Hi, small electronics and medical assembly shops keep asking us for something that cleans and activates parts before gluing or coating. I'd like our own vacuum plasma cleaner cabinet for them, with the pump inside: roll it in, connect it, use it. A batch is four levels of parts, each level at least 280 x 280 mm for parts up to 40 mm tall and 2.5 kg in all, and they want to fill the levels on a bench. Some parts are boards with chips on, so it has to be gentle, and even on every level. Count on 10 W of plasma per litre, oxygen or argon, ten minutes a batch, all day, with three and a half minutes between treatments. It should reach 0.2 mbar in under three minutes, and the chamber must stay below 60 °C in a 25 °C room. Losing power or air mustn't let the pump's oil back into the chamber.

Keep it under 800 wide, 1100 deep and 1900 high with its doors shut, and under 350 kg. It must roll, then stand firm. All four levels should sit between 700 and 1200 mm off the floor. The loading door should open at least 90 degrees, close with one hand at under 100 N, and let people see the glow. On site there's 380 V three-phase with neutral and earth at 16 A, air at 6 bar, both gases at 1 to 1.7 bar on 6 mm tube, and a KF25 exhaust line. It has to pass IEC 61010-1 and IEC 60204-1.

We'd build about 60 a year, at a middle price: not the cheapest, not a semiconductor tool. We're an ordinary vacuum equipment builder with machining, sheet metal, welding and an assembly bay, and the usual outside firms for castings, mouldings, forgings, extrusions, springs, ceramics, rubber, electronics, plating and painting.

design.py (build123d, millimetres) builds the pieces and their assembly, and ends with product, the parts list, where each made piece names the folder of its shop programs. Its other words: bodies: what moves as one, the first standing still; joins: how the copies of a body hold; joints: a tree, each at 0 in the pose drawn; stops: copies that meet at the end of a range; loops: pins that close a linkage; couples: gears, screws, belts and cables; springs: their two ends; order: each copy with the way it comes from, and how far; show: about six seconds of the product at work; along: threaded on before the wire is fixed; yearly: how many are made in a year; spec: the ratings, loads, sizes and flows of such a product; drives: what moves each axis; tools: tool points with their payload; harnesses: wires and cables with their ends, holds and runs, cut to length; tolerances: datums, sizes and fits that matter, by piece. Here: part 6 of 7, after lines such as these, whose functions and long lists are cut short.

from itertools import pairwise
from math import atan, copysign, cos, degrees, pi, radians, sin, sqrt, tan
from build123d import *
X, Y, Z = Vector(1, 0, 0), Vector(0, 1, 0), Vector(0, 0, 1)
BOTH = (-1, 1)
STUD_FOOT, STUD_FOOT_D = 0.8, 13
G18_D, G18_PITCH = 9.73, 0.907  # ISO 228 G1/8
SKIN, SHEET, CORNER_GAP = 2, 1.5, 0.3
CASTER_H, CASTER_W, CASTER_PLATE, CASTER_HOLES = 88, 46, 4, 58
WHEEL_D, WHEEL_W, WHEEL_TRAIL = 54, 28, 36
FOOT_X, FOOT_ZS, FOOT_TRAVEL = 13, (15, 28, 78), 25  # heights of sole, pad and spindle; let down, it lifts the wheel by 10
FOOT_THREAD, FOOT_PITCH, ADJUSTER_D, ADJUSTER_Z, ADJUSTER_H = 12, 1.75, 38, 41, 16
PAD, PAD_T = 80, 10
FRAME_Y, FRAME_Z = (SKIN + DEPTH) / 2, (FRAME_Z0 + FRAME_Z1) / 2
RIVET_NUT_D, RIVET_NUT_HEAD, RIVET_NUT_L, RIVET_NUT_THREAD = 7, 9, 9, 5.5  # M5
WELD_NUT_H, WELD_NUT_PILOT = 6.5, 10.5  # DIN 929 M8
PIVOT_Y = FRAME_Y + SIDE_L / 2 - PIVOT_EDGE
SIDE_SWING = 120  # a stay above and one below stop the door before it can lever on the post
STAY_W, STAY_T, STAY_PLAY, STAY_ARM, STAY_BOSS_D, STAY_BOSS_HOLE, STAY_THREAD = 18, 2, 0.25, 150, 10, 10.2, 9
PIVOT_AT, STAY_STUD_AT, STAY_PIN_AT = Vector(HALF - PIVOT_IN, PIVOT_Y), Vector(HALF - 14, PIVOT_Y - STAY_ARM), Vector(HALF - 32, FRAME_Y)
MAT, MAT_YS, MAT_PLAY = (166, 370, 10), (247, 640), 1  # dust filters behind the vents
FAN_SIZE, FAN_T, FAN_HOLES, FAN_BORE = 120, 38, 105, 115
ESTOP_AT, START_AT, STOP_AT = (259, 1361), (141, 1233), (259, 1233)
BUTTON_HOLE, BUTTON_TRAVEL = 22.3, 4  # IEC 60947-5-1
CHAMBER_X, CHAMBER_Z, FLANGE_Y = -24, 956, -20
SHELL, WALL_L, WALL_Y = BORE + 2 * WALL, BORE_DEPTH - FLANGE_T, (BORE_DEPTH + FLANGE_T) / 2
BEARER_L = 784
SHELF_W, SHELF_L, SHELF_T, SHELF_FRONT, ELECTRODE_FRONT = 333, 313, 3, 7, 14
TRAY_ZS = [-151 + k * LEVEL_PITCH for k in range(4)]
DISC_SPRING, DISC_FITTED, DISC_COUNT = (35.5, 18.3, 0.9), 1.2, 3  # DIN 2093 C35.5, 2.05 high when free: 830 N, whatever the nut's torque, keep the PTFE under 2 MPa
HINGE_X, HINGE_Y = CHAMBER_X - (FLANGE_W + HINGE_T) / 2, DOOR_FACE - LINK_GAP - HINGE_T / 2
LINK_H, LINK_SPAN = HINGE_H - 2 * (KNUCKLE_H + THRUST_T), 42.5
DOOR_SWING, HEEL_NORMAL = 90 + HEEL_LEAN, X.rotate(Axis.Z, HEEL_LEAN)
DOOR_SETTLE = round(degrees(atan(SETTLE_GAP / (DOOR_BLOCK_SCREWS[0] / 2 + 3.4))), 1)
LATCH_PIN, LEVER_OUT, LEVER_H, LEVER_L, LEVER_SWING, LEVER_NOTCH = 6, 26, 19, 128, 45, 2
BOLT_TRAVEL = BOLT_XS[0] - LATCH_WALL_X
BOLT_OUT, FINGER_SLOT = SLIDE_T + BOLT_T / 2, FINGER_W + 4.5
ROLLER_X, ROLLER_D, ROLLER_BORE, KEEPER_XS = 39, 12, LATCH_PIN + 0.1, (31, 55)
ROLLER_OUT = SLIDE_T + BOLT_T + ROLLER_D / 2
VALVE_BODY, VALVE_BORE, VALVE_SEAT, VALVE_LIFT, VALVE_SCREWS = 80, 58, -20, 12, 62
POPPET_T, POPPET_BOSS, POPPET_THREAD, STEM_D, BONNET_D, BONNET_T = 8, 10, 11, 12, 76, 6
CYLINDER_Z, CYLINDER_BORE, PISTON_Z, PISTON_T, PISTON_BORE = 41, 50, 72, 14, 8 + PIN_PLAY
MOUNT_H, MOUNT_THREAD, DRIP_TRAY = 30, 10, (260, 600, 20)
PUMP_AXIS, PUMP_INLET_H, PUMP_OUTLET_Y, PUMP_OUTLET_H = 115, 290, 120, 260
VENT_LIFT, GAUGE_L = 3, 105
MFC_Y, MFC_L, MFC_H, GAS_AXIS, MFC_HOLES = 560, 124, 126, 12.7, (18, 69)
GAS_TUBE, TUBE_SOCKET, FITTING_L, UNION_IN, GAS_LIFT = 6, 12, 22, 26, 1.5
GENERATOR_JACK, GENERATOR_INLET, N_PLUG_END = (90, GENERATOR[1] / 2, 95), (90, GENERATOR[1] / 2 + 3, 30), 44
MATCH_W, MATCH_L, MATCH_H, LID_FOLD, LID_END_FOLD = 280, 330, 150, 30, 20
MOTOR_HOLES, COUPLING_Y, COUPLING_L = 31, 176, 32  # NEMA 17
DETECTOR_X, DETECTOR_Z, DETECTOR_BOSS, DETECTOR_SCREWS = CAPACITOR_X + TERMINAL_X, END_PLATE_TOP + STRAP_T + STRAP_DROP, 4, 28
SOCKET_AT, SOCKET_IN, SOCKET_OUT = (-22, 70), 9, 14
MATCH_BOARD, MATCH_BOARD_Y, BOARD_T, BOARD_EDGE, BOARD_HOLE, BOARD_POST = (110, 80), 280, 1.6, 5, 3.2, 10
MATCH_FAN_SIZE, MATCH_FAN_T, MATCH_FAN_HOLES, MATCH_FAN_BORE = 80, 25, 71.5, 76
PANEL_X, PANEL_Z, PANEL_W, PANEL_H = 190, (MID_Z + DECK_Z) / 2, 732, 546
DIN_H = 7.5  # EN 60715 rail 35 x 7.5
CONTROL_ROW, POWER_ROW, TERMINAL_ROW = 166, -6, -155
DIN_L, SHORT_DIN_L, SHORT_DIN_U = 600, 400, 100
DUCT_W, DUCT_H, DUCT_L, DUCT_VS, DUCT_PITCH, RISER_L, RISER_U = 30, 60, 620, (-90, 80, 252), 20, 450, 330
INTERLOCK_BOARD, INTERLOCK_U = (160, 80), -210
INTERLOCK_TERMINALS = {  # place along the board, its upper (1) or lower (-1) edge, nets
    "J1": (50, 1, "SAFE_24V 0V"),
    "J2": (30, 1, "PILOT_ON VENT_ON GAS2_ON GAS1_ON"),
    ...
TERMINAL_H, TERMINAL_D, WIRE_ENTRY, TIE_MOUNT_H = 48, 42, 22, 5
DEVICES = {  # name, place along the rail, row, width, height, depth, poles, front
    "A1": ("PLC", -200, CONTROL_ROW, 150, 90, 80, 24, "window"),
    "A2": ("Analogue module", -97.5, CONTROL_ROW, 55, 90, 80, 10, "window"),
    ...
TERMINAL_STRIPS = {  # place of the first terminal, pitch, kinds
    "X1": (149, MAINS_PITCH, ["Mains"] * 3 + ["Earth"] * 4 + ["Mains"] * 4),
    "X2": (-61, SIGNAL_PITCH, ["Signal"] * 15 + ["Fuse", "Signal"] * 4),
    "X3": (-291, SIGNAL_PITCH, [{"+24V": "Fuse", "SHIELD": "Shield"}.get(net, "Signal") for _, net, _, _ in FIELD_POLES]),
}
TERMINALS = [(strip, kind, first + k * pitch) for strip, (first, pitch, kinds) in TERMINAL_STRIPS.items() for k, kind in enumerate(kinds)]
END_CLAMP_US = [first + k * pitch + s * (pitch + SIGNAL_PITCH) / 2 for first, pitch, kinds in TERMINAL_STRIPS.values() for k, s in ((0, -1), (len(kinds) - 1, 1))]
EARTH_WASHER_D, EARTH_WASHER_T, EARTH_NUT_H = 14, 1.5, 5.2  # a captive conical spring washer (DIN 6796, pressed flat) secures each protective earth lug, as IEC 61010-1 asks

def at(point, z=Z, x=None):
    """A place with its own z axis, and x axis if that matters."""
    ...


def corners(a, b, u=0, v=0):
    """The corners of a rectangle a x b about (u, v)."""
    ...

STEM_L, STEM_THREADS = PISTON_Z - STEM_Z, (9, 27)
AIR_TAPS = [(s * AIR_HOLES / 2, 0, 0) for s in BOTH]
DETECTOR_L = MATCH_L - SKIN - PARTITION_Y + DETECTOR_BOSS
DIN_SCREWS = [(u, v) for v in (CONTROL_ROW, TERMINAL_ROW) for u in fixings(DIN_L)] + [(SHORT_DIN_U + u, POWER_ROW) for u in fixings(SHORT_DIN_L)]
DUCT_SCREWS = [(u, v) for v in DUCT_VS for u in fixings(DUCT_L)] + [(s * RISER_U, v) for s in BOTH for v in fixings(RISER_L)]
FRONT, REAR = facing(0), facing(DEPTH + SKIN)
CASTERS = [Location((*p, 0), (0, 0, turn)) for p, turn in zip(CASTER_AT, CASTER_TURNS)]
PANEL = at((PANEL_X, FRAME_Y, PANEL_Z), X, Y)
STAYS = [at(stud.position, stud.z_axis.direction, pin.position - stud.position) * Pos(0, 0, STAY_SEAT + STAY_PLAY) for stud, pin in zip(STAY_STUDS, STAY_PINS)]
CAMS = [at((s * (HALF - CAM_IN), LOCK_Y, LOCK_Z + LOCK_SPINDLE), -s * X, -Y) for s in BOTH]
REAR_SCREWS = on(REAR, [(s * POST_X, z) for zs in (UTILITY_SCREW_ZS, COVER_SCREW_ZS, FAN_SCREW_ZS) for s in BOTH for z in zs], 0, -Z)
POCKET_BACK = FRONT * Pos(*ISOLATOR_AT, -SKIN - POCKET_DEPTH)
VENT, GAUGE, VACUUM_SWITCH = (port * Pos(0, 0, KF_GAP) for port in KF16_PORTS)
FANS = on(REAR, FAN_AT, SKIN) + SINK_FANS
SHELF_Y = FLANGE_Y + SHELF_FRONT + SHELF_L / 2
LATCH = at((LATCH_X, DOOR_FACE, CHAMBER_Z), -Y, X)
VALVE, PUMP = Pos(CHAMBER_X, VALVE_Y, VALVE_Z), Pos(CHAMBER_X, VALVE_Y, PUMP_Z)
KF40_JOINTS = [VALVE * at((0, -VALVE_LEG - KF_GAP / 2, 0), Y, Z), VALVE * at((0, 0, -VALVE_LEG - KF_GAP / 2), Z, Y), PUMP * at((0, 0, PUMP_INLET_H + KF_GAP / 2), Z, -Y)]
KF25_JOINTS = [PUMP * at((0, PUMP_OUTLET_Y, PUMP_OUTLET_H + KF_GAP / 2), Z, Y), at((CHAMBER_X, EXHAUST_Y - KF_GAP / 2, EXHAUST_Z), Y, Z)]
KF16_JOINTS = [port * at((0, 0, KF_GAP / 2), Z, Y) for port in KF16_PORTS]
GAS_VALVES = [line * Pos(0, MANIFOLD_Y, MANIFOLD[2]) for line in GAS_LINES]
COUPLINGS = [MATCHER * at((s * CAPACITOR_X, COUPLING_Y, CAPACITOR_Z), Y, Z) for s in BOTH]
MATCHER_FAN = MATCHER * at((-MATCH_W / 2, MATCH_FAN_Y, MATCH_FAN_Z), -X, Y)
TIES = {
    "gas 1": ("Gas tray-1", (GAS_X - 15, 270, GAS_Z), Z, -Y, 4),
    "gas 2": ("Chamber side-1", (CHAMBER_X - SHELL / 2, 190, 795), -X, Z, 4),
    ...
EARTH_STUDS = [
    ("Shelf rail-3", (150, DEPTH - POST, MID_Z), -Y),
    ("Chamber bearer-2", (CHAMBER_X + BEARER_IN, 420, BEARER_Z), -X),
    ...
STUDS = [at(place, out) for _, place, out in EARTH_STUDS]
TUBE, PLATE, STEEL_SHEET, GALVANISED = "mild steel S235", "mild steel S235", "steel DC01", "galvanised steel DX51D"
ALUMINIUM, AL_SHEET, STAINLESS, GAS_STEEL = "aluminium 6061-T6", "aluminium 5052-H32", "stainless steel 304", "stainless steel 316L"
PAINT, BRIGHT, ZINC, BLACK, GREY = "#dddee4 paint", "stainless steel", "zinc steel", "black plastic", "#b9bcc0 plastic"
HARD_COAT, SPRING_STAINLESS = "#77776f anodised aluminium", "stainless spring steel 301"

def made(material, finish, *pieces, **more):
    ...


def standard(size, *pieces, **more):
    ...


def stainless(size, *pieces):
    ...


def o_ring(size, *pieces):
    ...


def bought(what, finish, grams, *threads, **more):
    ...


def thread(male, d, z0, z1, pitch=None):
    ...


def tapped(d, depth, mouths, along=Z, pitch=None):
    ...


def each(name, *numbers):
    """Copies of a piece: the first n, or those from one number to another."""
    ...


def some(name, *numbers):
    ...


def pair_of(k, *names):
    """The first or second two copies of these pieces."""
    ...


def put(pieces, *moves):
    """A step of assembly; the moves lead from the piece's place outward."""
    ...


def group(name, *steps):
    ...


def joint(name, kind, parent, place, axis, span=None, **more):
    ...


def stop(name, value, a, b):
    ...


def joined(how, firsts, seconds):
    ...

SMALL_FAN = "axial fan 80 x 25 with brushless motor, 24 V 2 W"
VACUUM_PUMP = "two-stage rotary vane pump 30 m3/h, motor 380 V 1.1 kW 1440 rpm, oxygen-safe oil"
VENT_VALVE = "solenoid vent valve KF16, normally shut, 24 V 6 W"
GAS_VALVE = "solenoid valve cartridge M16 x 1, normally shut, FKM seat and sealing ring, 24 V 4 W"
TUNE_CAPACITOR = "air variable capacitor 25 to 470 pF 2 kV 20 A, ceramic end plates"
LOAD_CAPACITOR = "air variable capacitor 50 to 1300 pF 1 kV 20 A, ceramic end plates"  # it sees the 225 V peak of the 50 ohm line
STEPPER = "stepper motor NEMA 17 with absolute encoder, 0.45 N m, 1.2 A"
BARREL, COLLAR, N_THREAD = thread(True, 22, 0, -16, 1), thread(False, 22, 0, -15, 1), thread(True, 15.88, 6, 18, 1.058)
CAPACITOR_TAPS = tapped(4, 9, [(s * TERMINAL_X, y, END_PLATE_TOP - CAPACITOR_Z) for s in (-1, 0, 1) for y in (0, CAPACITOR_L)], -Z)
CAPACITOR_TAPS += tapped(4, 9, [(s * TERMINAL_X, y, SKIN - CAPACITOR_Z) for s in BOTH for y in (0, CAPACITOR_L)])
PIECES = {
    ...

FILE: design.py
    **made(STAINLESS, BRIGHT, "Valve poppet", threads=tapped(8, POPPET_THREAD, [(0, 0, POPPET_T + POPPET_BOSS)], -Z)),
    **made(STAINLESS, BRIGHT, "Valve stem", threads=[thread(True, 8, 0, -STEM_THREADS[0]), thread(True, 8, STEM_L + PISTON_T, STEM_L + STEM_THREADS[1])]),
    **{f"KF{size} ring": bought(f"KF{size} centring ring", BRIGHT, grams, material=STAINLESS) for size, grams in ((16, 3), (25, 7), (40, 13))},
    **{f"KF{size} {part}": bought(f"KF{size} hinged clamp with wing nut", "aluminium", grams) for size, grams in ((16, 30), (25, 38), (40, 52)) for part in ("clamp", "clamp jaw")},
    "Valve air fitting": bought("push-in fitting M5 for 6 mm hose", "nickel", 6, thread(True, 5, 0, -5)),
    "Pump case": bought(VACUUM_PUMP, "#4b5158 paint", 42400),
    "Pump rotor": bought(VACUUM_PUMP, BLACK, 600),
    "Pump mount": bought("rubber mount 40 x 30, M8 both ends", "black rubber", 90, thread(False, 8, 0, MOUNT_THREAD), thread(False, 8, MOUNT_H, MOUNT_H - MOUNT_THREAD)),
    "Mist filter": bought("oil mist filter KF25 with oil return, 30 m3/h", "aluminium", 1300),
    "Vent valve": bought(VENT_VALVE, BRIGHT, 380, *tapped(G18_D, 8, [(0, 18, 39)], -Y, G18_PITCH)),
    "Vent plunger": bought(VENT_VALVE, BRIGHT, 30),
    "Vent filter": bought("sintered stainless vent filter G1/8", BRIGHT, 12, thread(True, G18_D, 0, -6, G18_PITCH)),
    "Pirani gauge": bought("Pirani gauge KF16, 24 V 1 W, 0 to 10 V", "#30507c plastic", 150),
    "Vacuum switch": bought("vacuum switch KF16, 10 mbar, 24 V", BRIGHT, 220),
    # gas and air
    **made(GAS_STEEL, BRIGHT, "Gas manifold", "Link tube", "Inlet tube"),
    "Flow controller": bought("mass flow controller 200 sccm, 6 mm compression ends, 24 V 4 W", BRIGHT, 850, *tapped(4, 8, [(s * MFC_HOLES[0] / 2, s * MFC_HOLES[1] / 2) for s in BOTH])),
    "Gas solenoid": bought(GAS_VALVE, BLACK, 110, thread(True, 16, 0, -7, 1)),
    "Gas plunger": bought(GAS_VALVE, BRIGHT, 15),
    "Manifold plug": bought("screw plug M6 with FKM sealing ring", BRIGHT, 4, thread(True, 6, 0, -6), material=GAS_STEEL),
    "Outlet fitting": bought("compression fitting G1/8 with FKM sealing ring, for 4 mm tube", BRIGHT, 22, thread(True, G18_D, 0, -7, G18_PITCH), material=GAS_STEEL),
    "Inlet fitting": bought("compression fitting G1/8 with FKM sealing ring, for 6 mm tube", BRIGHT, 22, thread(True, G18_D, 0, -7, G18_PITCH), material=GAS_STEEL),
    "Gas filter": bought("in-line gas filter 2 micron with check valve, 6 mm compression ends", BRIGHT, 95, material=GAS_STEEL),
    "Bulkhead union": bought("bulkhead compression union for 6 mm tube", BRIGHT, 40, thread(True, 12, 0, -UNION_IN, 1), material=GAS_STEEL),
    "Union nut": bought("lock nut M12 x 1", BRIGHT, 3, thread(False, 12, 0, 4, 1)),
    "Air regulator": bought("air filter regulator with gauge, 6 mm push-in, set to 5 bar", GREY, 260, *tapped(4, 8, AIR_TAPS)),
    "Air pressure switch": bought("air pressure switch 1 to 10 bar, 24 V", GREY, 60, *tapped(4, 8, AIR_TAPS)),
    "Pilot valve": bought("solenoid pilot valve 3/2, 6 mm push-in, 24 V 3 W", "aluminium", 120, *tapped(4, 8, AIR_TAPS)),
    # RF
    **made(AL_SHEET, "aluminium", "Matcher case", "Matcher lid", "Matcher partition", "Switch bracket"),
    **made("copper", "silver", "Match coil", "RF strap"),
    **made("PEEK", "#c8b58e plastic", "Shaft coupling"),
    **made("FR4", "green plastic", "Match board", "Interlock board"),
    "RF generator": bought("RF generator 13.56 MHz 500 W output, 220 V 900 W", "#3c4046 paint", 11000, N_THREAD | {"from": Vector(GENERATOR_JACK) + 6 * Y, "to": Vector(GENERATOR_JACK) + 18 * Y}),
    "Matcher fan frame": bought(SMALL_FAN, BLACK, 60),
    "Matcher fan rotor": bought(SMALL_FAN, BLACK, 25),
    "Matcher fan guard": bought("wire fan guard 80", "chrome", 18),
    "Matcher stud": bought("aluminium weld stud M4 x 10 with a wide foot", "aluminium", 0.6, thread(True, 4, STUD_FOOT, 10), material=AL_SHEET),
    "N plug": bought("N plug for RG-400 coax", "nickel", 35, thread(False, 15.88, 9, 18, 1.058)),
    "Matcher socket": bought("panel socket M12, 5 poles, the fifth on its shell, with leads", "nickel", 18, thread(True, 16, 0, -SOCKET_IN, 1.5)),
    "Socket nut": bought("lock nut M16 x 1.5", "nickel", 3, thread(False, 16, 0, 3, 1.5)),
    "Tie mount": bought("self-adhesive cable tie mount 20 x 20", "white plastic", 1, material="PA6"),
    "RF detector": bought("RF phase and magnitude detector 13.56 MHz, N jack", "aluminium", 220, N_THREAD, thread(False, 5, -DETECTOR_L, 10 - DETECTOR_L), *tapped(3, 7, [(0, s * DETECTOR_SCREWS / 2) for s in BOTH], -Z)),
    "Tune capacitor stator": bought(TUNE_CAPACITOR, "aluminium", 480, *CAPACITOR_TAPS),
    "Tune capacitor rotor": bought(TUNE_CAPACITOR, "aluminium", 110),
    "Load capacitor stator": bought(LOAD_CAPACITOR, "aluminium", 530, *CAPACITOR_TAPS),
    "Load capacitor rotor": bought(LOAD_CAPACITOR, "aluminium", 140),
    "Stepper case": bought(STEPPER, "blackened steel", 400, *tapped(3, 6, corners(MOTOR_HOLES, MOTOR_HOLES), -Z)),
    "Stepper shaft": bought(STEPPER, "steel", 9),
    # electrical plate
    "DIN rail": bought(f"top-hat rail 35 x 7.5 x {DIN_L}", ZINC, 200),
    "Short DIN rail": bought(f"top-hat rail 35 x 7.5 x {SHORT_DIN_L}", ZINC, 135),
    "Wire duct": bought(f"slotted wire duct 30 x 60 x {DUCT_L}", GREY, 200, material="PVC"),
    "Duct cover": bought(f"wire duct cover 30 x {DUCT_L}", GREY, 60, material="PVC"),
    "Riser duct": bought(f"slotted wire duct 30 x 60 x {RISER_L}", GREY, 145, material="PVC"),
    "Riser cover": bought(f"wire duct cover 30 x {RISER_L}", GREY, 45, material="PVC"),
    "PLC": bought("PLC 16 inputs 16 outputs, two RS-485 ports, 24 V 10 W", "#3c4046 plastic", 550),
    "Analogue module": bought("analogue module 8 inputs 4 outputs, 24 V 3 W", "#3c4046 plastic", 200),
    "Safety relay": bought("safety relay, two channels, four volt-free safety contacts 8 A, 24 V 2 W", "yellow plastic", 190),  # contacts b3-b4, b5-b6, b7-b8, t8-t7
    "Phase monitor": bought("phase monitor 380 V", GREY, 90),
    "Control breaker": bought("circuit breaker 2 poles C6", "white plastic", 230),  # holds the inrush of the power supply
    "Generator breaker": bought("circuit breaker 2 poles C6", "white plastic", 230),
    "Pump breaker": bought("circuit breaker 3 poles with overload release 2.5 to 4 A", GREY, 280),
    "Main breaker": bought("circuit breaker 4 poles C16", "white plastic", 460),
    "Power supply": bought("power supply 220 V to 24 V 150 W", "aluminium", 600),
    "Mains filter": bought("mains filter 250 V 10 A", "aluminium", 350),
    "Generator contactor": bought("contactor 3 poles 9 A with a break contact, coil 24 V 3 W with suppressor", GREY, 480),
    "Pump contactor": bought("motor contactor 3 poles 9 A with a break contact, coil 24 V 3 W with suppressor", GREY, 480),
    "Plus block": bought("distribution terminal block, 20 ways, red", "red plastic", 45),
    "Minus block": bought("distribution terminal block, 20 ways, blue", "blue plastic", 45),
    "Earth stud": bought("earthing weld stud M6 x 16", "copper", 5, thread(True, 6, STUD_FOOT, 16), material=PLATE),
    "Signal terminal": bought("rail terminal 2.5 mm2", GREY, 8),
    "Fuse terminal": bought("rail terminal 2.5 mm2 with fuse 2 A", BLACK, 11),
    "Shield terminal": bought("earth rail terminal 2.5 mm2", "#7fb52e plastic", 12),
    "End clamp": bought("end clamp for top-hat rail", GREY, 5, material="PA6"),
    "Mains terminal": bought("rail terminal 6 mm2", GREY, 15),
    "Earth terminal": bought("earth rail terminal 6 mm2", "#7fb52e plastic", 22),
    # seals
    **o_ring("40x3", "Insulator seal"),
    **o_ring("22x2.5", "Rod seal"),
    **o_ring("74x3", "Window seal"),
    **o_ring("40x3.5", "Poppet seal"),
    **o_ring("63x3", "Bonnet seal"),
    **o_ring("11.6x2.4", "Stem seal"),
    **o_ring("8x1.5", "Piston hub seal"),
    **o_ring("44.5x3", "Piston seal"),
    **o_ring("18x5", "KF16 seal"),
    **o_ring("28x5", "KF25 seal"),
    **o_ring("42x5", "KF40 seal"),
    # fasteners
    **standard("ISO7380 M3x6", "Lid screw", "Stepper screw", "Detector screw", "Board screw"),  # those of the steppers with thread lock
    **standard("ISO7380 M4x6", "Tower screw", "Rail screw"),  # the tower's foot has brass inserts
    **standard("ISO7380 M4x8", "Air unit screw", "Exhaust screw", "Gas unit screw", "Matcher floor screw", "Terminal screw", "Lug screw"),
    **standard("ISO7380 M4x12", "Bracket screw"),
    **standard("ISO7380 M5x8", "Cam screw", "Strap screw", "Hatch screw"),  # those of the cams with thread lock
    **standard("ISO7380 M5x10", "Generator screw"),
    **standard("ISO7380 M5x12", "Panel screw", "Gas tray screw", "Leg screw", "Deck screw"),
    **standard("ISO7380 M6x10", "Plate screw"),
    **standard("ISO7380 M6x12", "Caster screw"),  # set with thread lock
    **standard("ISO4762 M4x10", "Screen screw"),
    **standard("ISO4762 M4x35", "Matcher fan screw"),
    **standard("ISO4762 M4x50", "Fan screw"),  # those in the heat sinks with thread lock
    **standard("ISO4762 M8x20", "Pump screw"),
    **standard("ISO4762 M8x45", "Mount screw"),
    **standard("ISO4762 M8x55", "Chamber screw"),
    **standard("ISO4026 M3x6", "Coupling screw"),  # set with thread lock
    "Earth nut": bought("lock nut M6 with a captive conical spring washer", ZINC, 4, thread(False, 6, EARTH_WASHER_T, EARTH_WASHER_T + EARTH_NUT_H), material="steel"),
    **standard("ISO10511 M4", "Fan nut", "Stud nut", "Bracket nut"),
    **standard("ISO7040 M6", "Stay nut"),
    **standard("ISO7040 M8", "Piston nut"),
    **standard("ISO7089 M6", "Pivot washer"),
    **standard("ISO7089 M8", "Bearer washer"),
    **standard("spring lock washer DIN 127 B8", "Pump lock washer", material="spring steel", finish=ZINC),
    **standard("CLINCH M3", "Lid nut"),
    **standard("CLINCH M4", "Partition nut", "Matcher fan nut", "Rail nut"),
    **standard("CLINCH M5", "Strap nut", "Leg nut", "Deck nut", "Hatch nut"),
    **standard(f"STANDOFF M3x{BOARD_POST}", "Board standoff"),
    "Rivet nut": bought("countersunk knurled rivet nut M5", ZINC, 2, thread(False, 5, RIVET_NUT_THREAD - RIVET_NUT_L, -RIVET_NUT_L), material=PLATE, set=True),
    "Pivot weld nut": bought("hexagon weld nut M8", PAINT, 5, thread(False, 8, -0.9, WELD_NUT_H), material=PLATE),
    **stainless("ISO7380 M4x6", "Contact screw"),
    **stainless("ISO7380 M4x10", "Electrode screw"),
    **stainless("ISO7380 M4x10", "Strainer screw", "Shower screw"),  # bought with a vent hole
    "Earth screw": bought("button head screw M6x12 with a captive conical spring washer", BRIGHT, 5, thread(True, 6, 0, EARTH_WASHER_T - 12), material=STAINLESS),
    **stainless("ISO7380 M6x14", "Latch screw"),  # set with thread lock
    **stainless("ISO4762 M4x16", "Guide screw"),  # bought with a vent hole
    **stainless("ISO7380 M4x16", "Electrode guide screw"),  # bought with a vent hole
    **stainless("ISO7380 M5x14", "Bus screw"),  # bought with a vent hole
    **stainless("ISO4762 M5x16", "Window screw"),
    **stainless("ISO4762 M5x20", "Door block screw"),
    **stainless("ISO4762 M5x60", "Heat sink screw"),  # set with thread lock
    **stainless("ISO4762 M6x12", "Matcher screw"),
    **stainless("ISO4762 M6x20", "Hinge screw"),
    **stainless("ISO4762 M6x30", "Keeper post screw"),
    **stainless("ISO4762 M6x110", "Valve screw"),
    **stainless("ISO4026 M5x16", "Standoff stud"),  # bought with a vent hole
    **stainless("ISO4026 M8x12", "Settling screw"),  # set with thread lock
    **stainless("ISO4035 M16x1.5", "Feedthrough nut"),
    **stainless("ISO7089 M20", "Feedthrough washer"),
    **stainless("thick washer DIN 7349, 8.4 x 21 x 4", "Piston washer"),
    **standard("disc spring washer DIN 2093 C35.5, 35.5 x 18.3 x 0.9", "Disc spring", material=SPRING_STAINLESS, finish=BRIGHT),
    **standard("disc spring washer DIN 2093 C14, 14 x 7.2 x 0.35", "Bus disc spring", material=SPRING_STAINLESS, finish=BRIGHT),
    **standard("conical spring washer DIN 6796, 5.3 x 11 x 1.2", "Bus spring washer", material=SPRING_STAINLESS, finish=BRIGHT),
    **standard("aluminium washer DIN 7603 A, 4 x 8 x 1", "Electrode guide washer", material="aluminium 1050", finish="aluminium"),
    **stainless("spring lock washer DIN 127 B4", "Spring lock washer", "Electrode lock washer"),  # thread lock would outgas in the vacuum
    **stainless("ISO2338 6x32", "Latch pin"),
    **stainless("ISO2338 5x16", "Hinge dowel"),
    **stainless("ISO4026 M3x3", "Hinge pin screw"),  # set with thread lock
    **stainless("ISO2338 8x100", "Settling pin"),
    **standard("hardened stainless dowel pin ISO 8734 C1, 8 x 120, 460 HV", "Hinge pin", material="stainless steel 420", finish=BRIGHT),  # they bear the heels of the open door
}

PAIR, FOUR = (1, 2), (1, 2, 3, 4)
SIDES = ((1, "left", -1), (2, "right", 1))
TUNERS = ((1, "tune"), (2, "load"))

BODIES = {
    "frame": [],
    "door swing": each("Hinge link", 2) + each("Hinge bush", 8) + each("Settling screw", 4),
    "door": ["Chamber door-1", "Door seal-1", "RF gasket-1", "Shower plate-1", "Window seal-1", "Window-1", "Window cushion-1", "Window mesh-1", "Window ring-1", "Door gas fitting-1", "Conduit elbow-2", "Elbow nipple-2",
             "Latch base-1", "Latch slide-1", "Latch spring-1", "Latch pin-1", *each("Latch screw", 4), *each("Shower screw", 8), *each("Spring lock washer", 8),
             *each("Window screw", 6), *each("Door block", 4), *each("Door block screw", 16), *each("Settling pin", 2)],
    "latch": ["Latch lever-1"],
    "bolt": ["Latch bolt-1"],
    "keeper roller": ["Keeper roller-1"],
    **{f"tray {k}": [f"Tray-{k}"] for k in FOUR},
    "pump valve": ["Valve poppet-1", "Poppet seal-1", "Valve stem-1", "Valve piston-1", "Piston seal-1", "Piston washer-1", "Piston hub seal-1", "Piston nut-1"],
    "vent valve": ["Vent plunger-1"],
    **{f"gas valve {k}": [f"Gas plunger-{k}"] for k in PAIR},
    **{name: [f"Stepper shaft-{k}", f"Shaft coupling-{k}", f"{name.title()} capacitor rotor-1", *pair_of(k, "Coupling screw")] for k, name in TUNERS},
    "pump": ["Pump rotor-1"],
    **{f"fan {k}": [f"Fan rotor-{k}"] for k in FOUR},
    "matcher fan": ["Matcher fan rotor-1"],
    **{f"{side} door": [f"{side.title()} door-1", f"Door stiffener-{k}", f"Lock housing-{k}", f"Earth stud-{4 + k}", f"Earth nut-{4 + k}", f"Cover magnet-{k}",
                        *pair_of(k, "Door brace", "Pivot weld nut", "Door pivot", "Filter holder", "Filter mat", "Door stud", "Stud nut", "Stay stud", "Stay nut")] for k, side, _ in SIDES},
    **{f"stay {k}": [f"Door stay-{k}"] for k in FOUR},
    **{f"{side} lock": [f"Lock handle-{k}", f"Lock cam-{k}", f"Cam screw-{k}"] for k, side, _ in SIDES},
    "isolator": ["Isolator knob-1"],
    "start": ["Start button-1"],
    "stop": ["Stop button-1"],
    "emergency stop": ["Emergency stop button-1"],
    **{f"swivel {k}": [f"Caster body-{k}"] for k in FOUR},
    **{f"wheel {k}": [f"Caster wheel-{k}"] for k in FOUR},
    **{f"adjuster {k}": [f"Caster adjuster-{k}"] for k in FOUR},
    **{f"foot {k}": [f"Caster foot-{k}"] for k in FOUR},
}

UNLATCHED = {"latch": LEVER_SWING}
DOOR_OPEN = {"door swing": 100}  # the lever springs back once it is let go
ROTORS = ["pump", *[f"fan {k}" for k in FOUR], "matcher fan"]
FOOT_TURN = 360 * FOOT_TRAVEL / FOOT_PITCH

JOINTS = [
    joint("door swing", "hinge", "frame", (HINGE_X, HINGE_Y, CHAMBER_Z), -Z, (0, DOOR_SWING), after=UNLATCHED, holds_by=["Latch bolt-1", "Keeper roller-1"]),
    joint("door", "hinge", "door swing", (HINGE_X + LINK_SPAN, HINGE_Y, CHAMBER_Z), -Z, (0, DOOR_SETTLE), after=DOOR_OPEN, holds_by="hand"),
    joint("latch", "hinge", "door", LATCH * Pos(0, 0, LEVER_OUT), Z, (0, LEVER_SWING), holds_by="hand"),
    joint("bolt", "slide", "door", LATCH * Pos(0, 0, BOLT_OUT), -X, (0, BOLT_TRAVEL)),
    joint("keeper roller", "hinge", "frame", LATCH * Pos(ROLLER_X, 0, ROLLER_OUT), Z),
    *[joint(f"tray {k}", "slide", "frame", (CHAMBER_X, SHELF_Y, CHAMBER_Z + z), -Y, (0, SHELF_L), after=DOOR_OPEN, comes_out=True) for k, z in zip(FOUR, TRAY_ZS)],
    joint("pump valve", "slide", "frame", VALVE * Pos(0, 0, PISTON_Z), Z, (0, VALVE_LIFT)),
    joint("vent valve", "slide", "frame", VENT * Pos(0, 0, 52), Y, (0, VENT_LIFT)),
    *[joint(f"gas valve {k}", "slide", "frame", place, Z, (0, GAS_LIFT)) for k, place in zip(PAIR, GAS_VALVES)],
    *[joint(name, "hinge", "frame", COUPLINGS[k - 1], Y, (-90, 90)) for k, name in TUNERS],
    joint("pump", "hinge", "frame", PUMP * Pos(0, -150, PUMP_AXIS), Y),
    *[joint(f"fan {k}", "hinge", "frame", fan * Pos(0, 0, FAN_T / 2), -fan.z_axis.direction) for k, fan in zip(FOUR, FANS)],
    joint("matcher fan", "hinge", "frame", MATCHER_FAN * Pos(0, 0, MATCH_FAN_T / 2), X),
    *[joint(f"{side} door", "hinge", "frame", (s * PIVOT_AT.X, PIVOT_Y, FRAME_Z), s * Z, (0, SIDE_SWING), after={f"{side} lock": 90}, holds_by=[f"Lock cam-{k}", f"Lock strike-{k}"]) for k, side, s in SIDES],
    *[joint(f"stay {n}", "hinge", f"{side} door", STAYS[n - 1] * Pos(0, 0, STAY_T / 2), Z) for k, side, _ in SIDES for n in (2 * k - 1, 2 * k)],
    # a lock's handle folds out of its cup before it turns
    *[joint(f"{side} lock", "hinge", f"{side} door", CAMS[k - 1], X, (0, 90), holds_by=[f"Lock handle-{k}", f"Lock housing-{k}"]) for k, side, _ in SIDES],
    joint("isolator", "hinge", "frame", POCKET_BACK, -Y, (0, 90), holds_by=["Isolator knob-1", "Isolator plate-1"]),
    # the emergency stop stays in until it is twisted
    *[joint(name, "slide", "frame", FRONT * Pos(*place), Y, (0, BUTTON_TRAVEL)) for name, place in (("start", START_AT), ("stop", STOP_AT), ("emergency stop", ESTOP_AT))],
    *[joint(f"swivel {k}", "hinge", "frame", caster * Pos(0, 0, CASTER_H), Z) for k, caster in zip(FOUR, CASTERS)],
    *[joint(f"wheel {k}", "hinge", f"swivel {k}", caster * Pos(-WHEEL_TRAIL, 0, WHEEL_D / 2), caster.y_axis.direction) for k, caster in zip(FOUR, CASTERS)],
    *[joint(f"adjuster {k}", "hinge", f"swivel {k}", caster * Pos(FOOT_X, 0, ADJUSTER_Z + ADJUSTER_H / 2), Z, (0, FOOT_TURN)) for k, caster in zip(FOUR, CASTERS)],
    *[joint(f"foot {k}", "slide", f"swivel {k}", caster * Pos(FOOT_X, 0, ADJUSTER_Z), -Z, (0, FOOT_TRAVEL)) for k, caster in zip(FOUR, CASTERS)],
]

STOPS = [
    stop("door swing", DOOR_SWING, "Hinge link-1", "Hinge block-1"),
    stop("door", 0, "Chamber door-1", "Settling screw-1"),
    stop("door", DOOR_SETTLE, "Chamber door-1", "Settling screw-2"),
    stop("latch", 0, "Latch lever-1", "Latch base-1"),
    stop("latch", LEVER_SWING, "Latch bolt-1", "Latch base-1"),
    *[stop(f"tray {k}", 0, f"Tray-{k}", "Earth bus bar-1") for k in FOUR],
    stop("pump valve", 0, "Valve poppet-1", "Valve body-1"),
    stop("pump valve", VALVE_LIFT, "Valve piston-1", "Valve cap-1"),
    *[stop(f"{side} door", 0, f"{side.title()} door-1", f"Lock strike-{k}") for k, side, _ in SIDES],
    *[stop(f"{side} door", SIDE_SWING, f"Door stay-{n}", f"Stay screw-{n}") for k, side, _ in SIDES for n in (2 * k - 1, 2 * k)],
]

KF_PAIRS = {
    "KF40 clamp-1": ("KF40 stub-1", "Valve stub-1"), "KF40 clamp-2": ("Valve stub-2", "Pump hose end-2"), "KF40 clamp-3": ("Pump hose end-1", "Pump case-1"),
    "KF25 clamp-1": ("Pump case-1", "Mist filter-1"), "KF25 clamp-2": ("Mist filter-1", "Exhaust hose end-1"),
    "KF16 clamp-1": ("KF16 stub-1", "Vent valve-1"), "KF16 clamp-2": ("KF16 stub-2", "Pirani gauge-1"), "KF16 clamp-3": ("KF16 stub-3", "Vacuum switch-1"),
}
WALLS = each("Chamber plate", 2) + each("Chamber side", 2)

PUMP_HOSE = ["Pump hose end-1", "Pump cuff-1", "Pump bellows-1", "Pump cuff-2", "Pump pipe-1", "Pump hose end-2"]
EXHAUST_HOSE = ["Exhaust hose end-1", "Exhaust cuff-1", "Exhaust bellows-1", "Exhaust cuff-2", "Exhaust bulkhead-1"]
JOINS = [
    # cabinet: MIG, ground flush outside; skins stitched from inside
    *joined("weld", each("Caster pad", 4) * 3, each("Front post", 2) + each("Rear post", 2) + some("Side rail", 1, 3, 1, 3) + some("Cross rail", 1, 1, 3, 3)),
    *[[f"Side rail-{2 * k - j}", f"{end} post-{k}", "weld"] for k in PAIR for j in (0, 1) for end in ("Front", "Rear")],
    *[[f"{kind} rail-{n}", f"{end} post-{k}", "weld"] for kind in ("Cross", "Shelf") for n, end in zip(FOUR, ("Front", "Front", "Rear", "Rear")) for k in PAIR],
    *[[f"{bearer} bearer-{k}", f"{rail} rail-{n}", "weld"] for bearer, rail in (("Pump", "Cross"), ("Chamber", "Shelf")) for k in PAIR for n in (1, 3)],
    *[[f"{load} sleeve-{n}", f"{load} bearer-{k}", "weld"] for load in ("Pump", "Chamber") for n, k in zip(FOUR, PAIR * 2)],
    *joined("weld", each("Stay boss", 4), each("Side rail", 4)),
    *joined("weld", each("Plate lug", 4), some("Shelf rail", 1, 3, 2, 4)),
    *joined("weld", each("Earth stud", len(STUDS)), [host for host, *_ in EARTH_STUDS]),
    *joined("weld", each("Lock strike", 2) + each("Switch lug", 2), each("Front post", 2) * 2),
    *joined("weld", some("Side rail", 1, 3) + each("Pump bearer", 2), "Floor-1"),
    *joined("weld", some("Side rail", 2, 4) + some("Cross rail", 2, 4), "Roof-1"),
    *joined("weld", each("Front post", 2) + each("Cross rail", 2) + each("Shelf rail", 2) + ["Isolator pocket-1"], "Front skin-1"),
    # side doors: spot, projection and stud welds
    *[join for k, side, _ in SIDES for join in joined("weld", [f"Door stiffener-{k}", *pair_of(k, "Door brace", "Pivot weld nut", "Filter holder", "Door stud", "Stay stud")], f"{side.title()} door-1")],
    *joined("snap", each("Lock housing", 2), ["Left door-1", "Right door-1"]),
    *joined("rests", each("Filter mat", 4), each("Filter holder", 4)),
    *joined("press", each("Pivot bush", 4), each("Side rail", 4)),
    # chamber: TIG with 4043 filler, unbroken on the vacuum side (4 mm fillets, the flange's groove, the stubs' lips), stitched outside
    *joined("weld", WALLS, "Chamber flange-1"),
    *[[f"Chamber side-{k}", f"Chamber plate-{n}", "weld"] for k in PAIR for n in PAIR],
    *joined("weld", WALLS + ["KF40 stub-1"] + each("KF16 stub", 3), "Chamber back-1"),
    # valve and hoses: TIG right through the wall, aluminium with 4043 filler; the edges of the bellows by micro-plasma
    *joined("weld", each("Valve stub", 2), "Valve body-1"),
    ["Valve bellows-1", "Valve bonnet-1", "weld"],
    *[join for hose in (PUMP_HOSE, EXHAUST_HOSE) for join in joined("weld", hose[:-1], hose[1:])],
    *[[clamp, flange, "clamp"] for clamp, flanges in KF_PAIRS.items() for flange in flanges],
    ["Stem bush-1", "Valve cylinder-1", "press"],
    # hinges and latch
    *joined("press", each("Hinge bush", 4), "Hinge link-1"),
    *joined("press", each("Hinge bush", 5, 8), "Hinge link-2"),
    *joined("press", each("Latch pin", 2), ["Latch base-1", "Keeper-1"]),
    # compression fittings: a nut, which can be undone, swages a ferrule onto the gas tube
    *joined("crimp", each("Inlet fitting", 2) + each("Flow controller", 2), each("Link tube", 2) * 2),
    *joined("crimp", each("Flow controller", 2) + each("Bulkhead union", 2) + each("Gas filter", 2) * 2, each("Inlet tube", 4) * 2),
    # weld studs, clinch parts and rivet nuts
    *joined("weld", each("Matcher stud", 2), "Matcher case-1"),
    *joined("weld", each("Matcher stud", 3, 4), "Matcher lid-1"),
    *joined("press", each("Lid nut", 6) + each("Matcher fan nut", 4) + each("Board standoff", 4), "Matcher case-1"),
    *joined("press", each("Partition nut", 2) + ["Strap nut-1"], "Matcher partition-1"),

    *joined("crimp", each("Rivet nut", 16), [f"Rear post-{1 + (screw.position.X > 0)}" for screw in REAR_SCREWS]),
    *joined("crimp", each("Rivet nut", 17, 26), some("Shelf rail", 1, 1, 3, 3, 2, 2, 4, 4) + some("Chamber bearer", 1, 1)),
    *joined("press", each("Leg nut", 2), "Matcher leg-1"),
    *joined("press", each("Deck nut", 4), "Deck-1"),
    *joined("press", each("Hatch nut", 4), "Utility panel-1"),
    *joined("press", each("Board standoff", 5, 10) + each("Rail nut", len(DIN_SCREWS + DUCT_SCREWS)), "Electrical plate-1"),
    *joined("snap", each("Duct cover", len(DUCT_VS)) + each("Riser cover", 2), each("Wire duct", len(DUCT_VS)) + each("Riser duct", 2)),
]
ON_RAILS = {rail: [f"{name}-1" for name, _, v, *_ in DEVICES.values() if v == row] for rail, row in (("DIN rail-1", CONTROL_ROW), ("Short DIN rail-1", POWER_ROW), ("DIN rail-2", TERMINAL_ROW))}
TERMINAL_COPIES = [f"{kind} terminal-{sum(other[1] == kind for other in TERMINALS[:k])}" for k, (_, kind, _) in enumerate(TERMINALS, 1)]
STRIPS = {tag: [(copy, u) for copy, (strip, _, u) in zip(TERMINAL_COPIES, TERMINALS) if strip == tag] for tag in TERMINAL_STRIPS}
ON_RAILS["DIN rail-2"] += TERMINAL_COPIES + each("End clamp", len(END_CLAMP_US))
JOINS += [[device, rail, "snap"] for rail, devices in ON_RAILS.items() for device in devices]
JOINS += joined("glue", each("Tie mount", len(TIES)), [host for host, *_ in TIES.values()])
JOINS += joined("glue", ["Hot sign-1"], "Front skin-1")


def kf_seal(size, k, way):
    """Lays a centring ring with its O-ring on a flange."""
    name = f"KF{size} centring ring {k}"
    return [group(name, put(f"KF{size} ring-{k}"), put(f"KF{size} seal-{k}", 10 * way)), put("@" + name, 15 * way)]


def kf_clamp(size, k, *way_out):
    """Shuts the two jaws of a clamp round a joint."""
    way = {16: KF16_JOINTS, 25: KF25_JOINTS, 40: KF40_JOINTS}[size][k - 1].y_axis.direction
    return [put(f"KF{size} clamp-{k}", -45 * way, *way_out), put(f"KF{size} clamp jaw-{k}", 45 * way, *way_out)]


def door_ends(k):
    """The numbers of a side door's lower and upper fittings, each with the way into the door."""
    return (2 * k - 1, Z), (2 * k, -Z)


def tie_way(name, out):
    """The mounts close behind the front skin come in from the left side, the one under the chamber from the rear."""
    if name == "valves 12":
        return 15 * out, 60 * X, 500 * Y
    return (40 * out, 90 * Y, -650 * X) if name.startswith(("front", "side")) else (15 * out,)


ORDER = [  # earth nuts are only run on at their steps, and tightened once the straps are laid
    # welded cabinet
    put(each("Front post", 2) + each("Rear post", 2)),
    put(each("Side rail", 2), -60 * X),
    put(each("Side rail", 3, 4), 60 * X),
    put(each("Cross rail", 2) + each("Shelf rail", 2), -60 * Y),
    put(each("Cross rail", 3, 4) + each("Shelf rail", 3, 4), 60 * Y),
    put(each("Pump bearer", 2) + each("Caster pad", 4), -60 * Z),
    put(each("Chamber bearer", 2), 850 * Y),
    put(each("Pump sleeve", 4) + each("Chamber sleeve", 4) + some("Stay boss", 1, 3), -60 * Z),
    put(some("Stay boss", 2, 4), 60 * Z),
    put(each("Plate lug", 4) + ["Lock strike-2", "Switch lug-2"], 200 * X),
    put(["Lock strike-1", "Switch lug-1"], -60 * X),
    put("Earth stud-1", -60 * Y, 250 * X),
    put("Earth stud-2", -60 * X),
    put(some("Earth stud", 9, 11), 60 * X),
    put("Floor-1", 10 * Z, -700 * X),
    put(some("Earth stud", 3, 4, 7), 60 * Z),
    put("Roof-1", 60 * Z),
    group("front", put("Front skin-1"), put("Isolator pocket-1", 40 * Y)),
    put("@front", -60 * Y),
    *[put([f"Caster {part}-{k}" for part in ("plate", "body", "wheel", "adjuster", "foot")], -40 * Z) for k in FOUR],
    *[put(each("Caster screw", 16)[k::4], -13 * Z, Vector(outward), -100 * Z) for k, outward in enumerate(corners(PAD, PAD))],
    put(each("Rivet nut", 16), 30 * Y),
    put(each("Rivet nut", 17, 26), 30 * Z),
    put(some("Pivot bush", 1, 3), 20 * Z),
    put(some("Pivot bush", 2, 4), -20 * Z),
    # gas tray
    group(
        "gas tray",
        put("Gas tray-1"),
        group("manifold", put("Gas manifold-1"), put("Manifold plug-1", -20 * X), put("Outlet fitting-1", -20 * Y), put(each("Inlet fitting", 2), 20 * Y), *[put([f"Gas solenoid-{k}", f"Gas plunger-{k}"], 30 * Z) for k in PAIR]),
        put("@manifold", 50 * Z),
        put(each("Gas unit screw", 5, 6), -20 * Z),
        put(each("Link tube", 2), 20 * Y, 60 * Z),
        put(each("Flow controller", 2), 20 * Y, 60 * Z),
        put(each("Gas unit screw", 4), -20 * Z),
        put(each("Inlet tube", 2), 20 * Y, 60 * Z),
        put(each("Gas filter", 2), 20 * Y, 60 * Z),
        put(each("Union nut", 2), 60 * Z),
        put(each("Inlet tube", 3, 4), 120 * Y),
        put(each("Bulkhead union", 2), 50 * Y),
    ),
    put("@gas tray", 4 * Z, 850 * Y),
    put(each("Gas tray screw", 2), 40 * Z, 150 * Y, -200 * X),
    put(each("Gas tray screw", 3, 4), 60 * Z, 100 * Y),
    # pump
    put("Drip tray-1", 25 * Z, -500 * X),
    put(each("Pump mount", 4), 50 * Z),
    put(each("Bearer washer", 5, 8), -20 * Z),
    put(each("Pump lock washer", 4), -20 * Z),
    put(each("Mount screw", 4), -60 * Z),
    put(["Pump case-1", "Pump rotor-1"], -500 * X),
    *[put(pieces, 25 * Z, 300 * s * X) for k, _, s in SIDES for pieces in (some("Pump lock washer", 4 + k, 6 + k), some("Pump screw", k, 2 + k))],
    *kf_seal(25, 1, Z),
    put("Mist filter-1", 30 * Z),
    *kf_clamp(25, 1),
    *kf_seal(25, 2, Y),
    group("exhaust hose", put(EXHAUST_HOSE[0]), *[put(piece, 30 * Y) for piece in EXHAUST_HOSE[1:]]),
    put("@exhaust hose", 200 * Y),
    *kf_clamp(25, 2),
    *kf_seal(40, 3, Z),
    group("pump hose", put(PUMP_HOSE[0]), *[put(piece, 30 * Z) for piece in PUMP_HOSE[1:]]),
    put("@pump hose", 280 * Z, 450 * Y),
    *kf_clamp(40, 3),
    *kf_seal(40, 2, Z),
    # pump valve
    group("valve insert", put("Valve poppet-1"), put("Valve bellows-1", 30 * Z), put("Valve bonnet-1", 30 * Z), put("Valve stem-1", 70 * Z), put("Poppet seal-1", -20 * Z)),
    group("valve guide", put("Valve cylinder-1"), put("Stem seal-1", -40 * Z), put("Stem bush-1", -40 * Z), put("Valve air fitting-1", 20 * Y)),
    group("piston", put("Valve piston-1"), put("Piston seal-1", -20 * Z)),
    group(
        "angle valve",
        put("Valve body-1"),
        put("Valve stub-1", -30 * Y),
        put("Valve stub-2", -30 * Z),
        put("Bonnet seal-1", 20 * Z),
        put("@valve insert", 80 * Z),
        put("@valve guide", 80 * Z),
        put("Piston washer-1", 40 * Z),
        put("Piston hub seal-1", 40 * Z),
        put("@piston", 50 * Z),
        put("Piston nut-1", 30 * Z),
        put("Valve spring-1", 30 * Z),
        put("Valve cap-1", 50 * Z),
        put(each("Valve screw", 4), 120 * Z),
    ),
    # chamber: the pump valve is clamped to it on the bench, and both are leak-tested together
    group("rear wall", put("Chamber back-1"), put(["KF40 stub-1"] + each("KF16 stub", 3), 40 * Y)),
    group(
        "chamber",
        put("Chamber plate-1"),
        put(each("Chamber side", 2), 60 * Z),
        put("Chamber plate-2", 60 * Z),
        put("Chamber flange-1", -60 * Y),
        put("@rear wall", 60 * Y),
        put("Insulator seal-1", 30 * Y),
        put("Feedthrough insulator-1", 60 * Y),
        put("Rod seal-1", 30 * Y),
        put("Feedthrough rod-1", 90 * Y),
        put("Feedthrough inner insulator-1", -400 * Y),
        put("Feedthrough washer-1", -400 * Y),
        *[put(disc, -400 * Y) for disc in each("Disc spring", DISC_COUNT)],
        put("Feedthrough nut-1", -400 * Y),
        put(each("Tray guide", 8), -400 * Y),
        put(each("Guide screw", 12), 40 * X),
        put(each("Guide screw", 13, 24), -40 * X),
        *[put(each(piece, 8 * k - 7, 8 * k), -40 * s * X) for k, _, s in SIDES for piece in ("Electrode guide", "Electrode guide washer", "Electrode guide screw")],
        put(each("Standoff stud", 5) + ["Port strainer-1"], -400 * Y),
        put(each("Bus insulator", 2) + each("Bus spacer", 3) + each("Strainer screw", 2), -400 * Y),
        put(["Live bus bar-1", "Earth bus bar-1"], -400 * Y),
        put(each("Bus spring washer", 4) + each("Bus disc spring", 2), -400 * Y),
        put(each("Bus screw", 4) + each("Shoulder screw", 2) + each("Contact leaf", 4), -400 * Y),
        put(each("Contact screw", 8), -400 * Y),
        *[put(pieces, -400 * Y) for pieces in (each("Electrode", 4), each("Electrode lock washer", 8), each("Electrode screw", 8))],
        put("Door switch-1", -60 * Y),
        put("Sensor nut-1", 30 * Y),
        put(each("Hinge dowel", 4), -30 * X),
        put(each("Hinge block", 2), -40 * X),
        put(each("Hinge pin screw", 4), 20 * X),  # run in now, and tightened on the pins with the door open
        put(each("Hinge screw", 8), -40 * X),
        put("Keeper post-1", 40 * X),
        put(each("Keeper post screw", 2), 50 * X),
        *kf_seal(40, 1, Y),
        put("@angle valve", 60 * Y),
        *kf_clamp(40, 1, 200 * Y),
    ),
    # it comes in with its rear end 5 high, and is set down on the bearers while a fitter at the open rear leads the hose into the valve
    put("@chamber", -550 * Y) | {"turn": {"at": [CHAMBER_X, FRAME_Y - BEARER_L / 2, CHAMBER_Z - SHELL / 2], "axis": [1, 0, 0], "angle": 0.7}},
    put(each("Bearer washer", 4), -20 * Z),
    put(each("Chamber screw", 4), -200 * Z, -500 * X),
    *kf_clamp(40, 2, 450 * Y),
    put("Earth screw-1", 30 * Y),
    put("Chamber thermostat-1", 30 * Y),
    put("Earth nut-2", -30 * X),
    # chamber coolers, on thermal paste
    *[step for k in PAIR for step in (
        group(f"cooler {k}", put(f"Heat sink-{k}"), put([f"Fan frame-{2 + k}", f"Fan rotor-{2 + k}"], -30 * Z), put(f"Fan guard-{4 + k}", -20 * Z), put(each("Fan screw", 4 * k + 5, 4 * k + 8), -60 * Z)),
        put(f"@cooler {k}", -100 * Z, 20 * Y, -500 * X),
        put(each("Heat sink screw", 4 * k - 3, 4 * k), -200 * Z, -500 * X),
    )],
    # vent, gauge and vacuum switch
    *[step for k, unit in enumerate((["Vent valve-1", "Vent plunger-1"], "Pirani gauge-1", "Vacuum switch-1"), 1) for step in (*kf_seal(16, k, Y), put(unit, 60 * Y), *kf_clamp(16, k))],
    put("Vent filter-1", -20 * Z),
    # matching network
    group(
        "motor wall",
        put("Matcher partition-1"),
        put(each("Partition nut", 2), 15 * Z),
        put("Strap nut-1", 15 * Y),
        *[put([f"Stepper case-{k}", f"Stepper shaft-{k}"], 40 * Y) for k in PAIR],
        put(each("Stepper screw", 8), -20 * Y),
        put(each("Shaft coupling", 2), -30 * Y),
        put(some("Coupling screw", 2, 4), 15 * Z),
    ),
    group(
        "matcher",
        put("Matcher case-1"),
        put(each("Lid nut", 3) + each("Matcher fan nut", 4), 15 * X),
        put(each("Lid nut", 4, 6), -15 * X),
        put(each("Matcher stud", 2), 15 * X),
        put(each("Board standoff", 4), -20 * Z),
        put("Match board-1", 160 * Z),
        put(each("Board screw", 4), 160 * Z),
        put("Matcher socket-1", 30 * Y),
        put("Socket nut-1", -20 * Y, 100 * Z),
        put("RF detector-1", -25 * Y, -10 * X, 80 * Z),
        put(each("Detector screw", 2), 20 * Y),
        put("@motor wall", -100 * Y, 170 * Z),
        put(each("Matcher floor screw", 2), -20 * Z),
        *[put([f"{name.title()} capacitor {part}-1" for part in ("stator", "rotor")], -20 * Y, 170 * Z) for _, name in TUNERS],
        put(each("Matcher floor screw", 3, 10), -20 * Z),
        put(some("Coupling screw", 1, 3), 110 * Z),
        put(["Match coil-1"] + each("RF strap", 2, 3), 130 * Z),
        put(each("Terminal screw", 2, 5), 90 * Z),
        put(each("Strap screw", 2, 3), -20 * Y),
        put(["Matcher fan frame-1", "Matcher fan rotor-1"], -30 * X),
        put("Matcher fan guard-1", -20 * X),
        put(each("Matcher fan screw", 4), -50 * X),
        group("lid switch", put("Switch bracket-1"), put("Cover switch-3", -20 * X), put(each("Bracket screw", 2), 20 * X), put(each("Stud nut", 5, 6), -20 * X)),
        put("@lid switch", 20 * X),
        put(each("Bracket nut", 2), 40 * X),
    ),
    group("leg", put("Matcher leg-1"), put(each("Leg nut", 2), -15 * Z)),
    put("@matcher", 480 * Y),
    put(each("Matcher screw", 4), 25 * Y, 160 * Z),
    put("@leg", 250 * Y),
    put(each("Leg screw", 2), 30 * Z),
    put(each("Leg screw", 3, 4), 180 * Z),
    put("RF strap-1", 120 * Z),
    put("Terminal screw-1", 90 * Z),
    put("Strap screw-1", 20 * Y, 25 * X, 130 * Z),
    group("lid", put("Matcher lid-1"), put(each("Matcher stud", 3, 4), 15 * X), put("Cover magnet-3", 20 * X), put(each("Stud nut", 7, 8), 20 * X)),
    put("@lid", (LID_FOLD + 5) * Z, -470 * X),
    put(each("Lid screw", 3), -20 * X),
    put(each("Lid screw", 4, 6), 20 * X),
    # deck and generator
    group("deck", put("Deck-1"), put(each("Deck nut", 4), -15 * Z), put("RF generator-1", 40 * Z), put(each("Generator screw", 4), 30 * Z)),
    put("@deck", 8 * Z, 850 * Y),
    put(each("Deck screw", 4), 30 * Z),
    # electrical plate
    group(
        "electrical plate",
        put("Electrical plate-1"),
        put(each("Board standoff", 5, 10) + each("Rail nut", len(DIN_SCREWS + DUCT_SCREWS)), -20 * X),
        put(each("DIN rail", 2) + ["Short DIN rail-1"] + each("Wire duct", len(DUCT_VS)) + each("Riser duct", 2) + ["Interlock board-1"], 80 * X),
        put(each("Rail screw", len(DIN_SCREWS + DUCT_SCREWS)) + each("Board screw", 5, 10), 80 * X),
        *[put(device, 120 * X) for devices in ON_RAILS.values() for device in devices],
    ),
    put("@electrical plate", 60 * X + 130 * Y, 300 * X) | {"turn": {"at": [PANEL_X, FRAME_Y - PANEL_W / 2, PANEL_Z], "axis": [0, 0, -1], "angle": 25}},  # front edge first, behind the lock strike
    put(each("Plate screw", 4), 170 * X),
    put("Earth nut-1", -30 * Y, -100 * Z, 250 * X),
    put(each("N plug", 2), 25 * Y),
    *[put(f"Tie mount-{k}", *tie_way(name, out)) for k, (name, (_, _, out, *_)) in enumerate(TIES.items(), 1)],
    *[put(pieces, 50 * s * X) for k, _, s in SIDES for pieces in (f"Cover switch-{k}", pair_of(k, "Lug screw"))],
    # controls
    put(["Screen housing-1", "Screen frame-1", "Screen display-1"], -60 * Y),
    put(each("Screen clamp", 4), 40 * Y),
    put(each("Screen screw", 4), 30 * Y),
    put(["Isolator plate-1", "Isolator knob-1"], -60 * Y),
    put(["Start bezel-1", "Start button-1"], -40 * Y),
    put(["Stop bezel-1", "Stop button-1"], -40 * Y),
    put(["Emergency stop guard-1", "Emergency stop button-1"], -40 * Y),
    put("Hot sign-1", -40 * Y),
    put(["Isolator switch-1", "Make contact block-1"] + each("Break contact block", 2), 40 * Y, 20 * Z, 300 * X),
    put([f"Tower {part}-1" for part in ("foot", "gasket", "body", "lens", "lamp")], 40 * Z),
    put(each("Tower screw", 4), -45 * Z, 250 * X),
    put(each("Duct cover", len(DUCT_VS)) + ["Riser cover-2"], 120 * X),
    put("Riser cover-1", 45 * X, 60 * Y, 100 * X),
    # trays, door and latch
    put(each("Tray", 4), -400 * Y),
    *[group(
        f"hinge {k}",
        put(f"Hinge link-{k}"),
        put(each("Hinge bush", 4 * k - 3, 4 * k - 2), -25 * Z),
        put(each("Hinge bush", 4 * k - 1, 4 * k), 25 * Z),
        put(pair_of(k, "Settling screw"), -25 * Y),
        put(f"Settling pin-{k}", 100 * Z),
        put(f"Door block-{2 * k - 1}", -40 * Z),
        put(f"Door block-{2 * k}", 40 * Z),
    ) for k in PAIR],
    group("latch", put("Latch base-1"), put("Latch spring-1", 70 * X), put("Latch bolt-1", 60 * X), put("Latch lever-1", -50 * Y), put("Latch pin-1", 60 * Z), put("Latch slide-1", 20 * Y)),
    group(
        "door",
        put("Chamber door-1"),
        put(["Door seal-1", "RF gasket-1", "Shower plate-1"], 30 * Y),
        put(each("Spring lock washer", 8), 30 * Y),
        put(each("Shower screw", 8), 30 * Y),
        *[put(piece, -40 * Y) for piece in ("Window seal-1", "Window-1", "Window cushion-1", "Window mesh-1", "Window ring-1")],
        put(each("Window screw", 6) + ["Door gas fitting-1"], -40 * Y),
        *[put(unit, -40 * Y) for unit in ("@hinge 1", "@hinge 2", "@latch")],
        put(each("Door block screw", 16) + each("Latch screw", 4), -50 * Y),
    ),
    put("@door", -80 * Y),
    put("Hinge pin-1", -130 * Z),
    put("Hinge pin-2", 130 * Z),
    group("keeper", put("Keeper-1"), put("Keeper roller-1", -40 * Y), put("Latch pin-2", 60 * Z)),
    put("@keeper", 40 * X),
    put(each("Latch screw", 5, 6), -50 * Y),
    put(["Conduit elbow-1", "Elbow nipple-1"], -50 * Y),
    put("Elbow nut-1", 30 * Y),
    put(["Conduit elbow-2", "Elbow nipple-2"], -40 * Y),
    # rear panels and side doors
    group(
        "utility panel",
        put("Utility panel-1"),
        put(["Earth stud-8"] + each("Hatch nut", 4), -40 * Y),
        put("Oil hatch-1", 20 * Y),
        put(each("Hatch screw", 4), 20 * Y),
        put(["Mains gland-1", "Bulkhead union-3"], 40 * Y),
        put(["Gland nut-1", "Union nut-3", "Air regulator-1", "Air pressure switch-1", "Pilot valve-1"], -40 * Y),
        put(each("Air unit screw", 6), 20 * Y),
    ),
    group(
        "fan panel",
        put("Fan panel-1"),
        put("Earth stud-12", -40 * Y),
        *[put([f"Fan frame-{k}", f"Fan rotor-{k}"], -30 * Y) for k in PAIR],
        put(each("Fan guard", 2), 20 * Y),
        put(each("Fan screw", 8), 60 * Y),
        put(each("Fan guard", 3, 4), -20 * Y),
        put(each("Fan nut", 8), -20 * Y),
    ),
    put("@utility panel", 90 * Y),
    put("@fan panel", 90 * Y),
    put(each("Panel screw", 6) + each("Panel screw", 13, 16) + each("Exhaust screw", 4), 40 * Y),
    put("Earth nut-7", 60 * Z, 250 * X),
    put("Earth nut-8", -80 * Y, 250 * X),
    put(some("Earth nut", 9, 11), 20 * X, -60 * Y, -120 * X),
    put("Earth nut-12", -80 * Y, -250 * X),
    put(each("Pivot washer", 2), 20 * Z),
    *[step for k, side, s in SIDES for step in (
        group(
            f"{side} door",
            put(f"{side.title()} door-1"),
            *[put(f"{piece}-{n}", 5 * way, -40 * s * X) for piece in ("Pivot weld nut", "Stay stud") for n, way in door_ends(k)],
            put([f"Door stiffener-{k}", f"Earth stud-{4 + k}", *pair_of(k, "Door brace", "Filter holder", "Door stud")], -40 * s * X),
            *[put(f"{piece}-{n}", 12 * way, -60 * s * X) for piece in ("Door stay", "Stay nut") for n, way in door_ends(k)],
            put([f"Lock housing-{k}", f"Lock handle-{k}"], 50 * s * X),
            put(f"Cover magnet-{k}", -40 * s * X),
            put(pair_of(k, "Stud nut"), -40 * s * X),
            put(pair_of(k, "Filter mat"), (MAT[1] + 10) * Z, -60 * s * X),
        ),
        put(f"@{side} door", 60 * s * X),
        *[put(f"Door pivot-{n}", rise * way, -60 * s * X, 100 * Y) for (n, way), rise in zip(door_ends(k), (800, 400))],
        *[put(f"Stay screw-{n}", 20 * way, (PIVOT_Y - FRAME_Y) * Y, rise * way, -40 * s * X, 100 * Y) for (n, way), rise in zip(door_ends(k), (780, 380))],
        put(f"Lock cam-{k}", -15 * s * X),
        put(f"Cam screw-{k}", -15 * s * X),
    )],
    *[put(f"Earth nut-{2 + k}", 60 * Z, 55 * Y, -180 * s * X, 750 * Z, 150 * Y) for k, _, s in SIDES],
    *[put(f"Earth nut-{4 + k}", -245 * s * X, 680 * Z, 150 * Y) for k, _, s in SIDES],
    group("rear cover", put("Rear cover-1"), put("Earth stud-10", -40 * Y), put("Earth nut-10", -40 * Y)),
    put("@rear cover", 90 * Y),  # it is held off while its earth strap is fitted
    put(each("Panel screw", 7, 12), 40 * Y),
]


def end(copy, by, place, point, out, **more):
    """The end of a wire or hose, at a point of the piece that stands at place."""
    mouth = place * at(point, out)
    return {"on": copy, "by": by, "at": mouth.position, "out": mouth.z_axis.direction, **more}


def pole(pin):
    """The copy, place and side of a pole on the plate: "Q1.t2" is the second on top of Q1, "X1.b5" the fifth below, "J2.1" on the interlock board."""
    tag, name = pin.split(".")
    if tag in INTERLOCK_TERMINALS:
        x, side, _ = INTERLOCK_TERMINALS[tag]
        return "Interlock board-1", INTERLOCK_U + x, POWER_ROW + side * INTERLOCK_BOARD[1] / 2, side
    side, k = 1 if name[0] == "t" else -1, int(name[1:]) - 1
    if tag in STRIPS:
        return *STRIPS[tag][k], TERMINAL_ROW + side * TERMINAL_H / 2, side
    device, u, row, wide, high, _, poles, _ = DEVICES[tag]
    return f"{device}-1", u + wide * ((k + 0.5) / poles - 0.5), row + side * high / 2, side


def on_plate(u, v, w=SKIN + DIN_H + WIRE_ENTRY):
    return (PANEL * Pos(u, v, w)).position


def terminals(tag, first, count):
    """Ferrules in the lower side of a run of poles."""
    poles = [pole(f"{tag}.b{first + k}") for k in range(count)]
    return ferrules(poles[count // 2][0], {str(k): on_plate(u, v) for k, (_, u, v, _) in enumerate(poles, 1)}, -Z)


def ferrules(copy, pins, out):
    return {"on": copy, "by": "ferrule", "at": sum(pins.values(), Vector()) / len(pins), "out": out, "pins": pins}


def rear_poles(copy, place, poles):
    return ferrules(copy, {str(k): (place * Pos(*p)).position for k, p in enumerate(poles, 1)}, Y)


def core_colour(k, net):
    """A drain wire is sleeved black where it leaves the jacket."""
    return "black" if net == "SHIELD" else CORE_COLOURS[k]
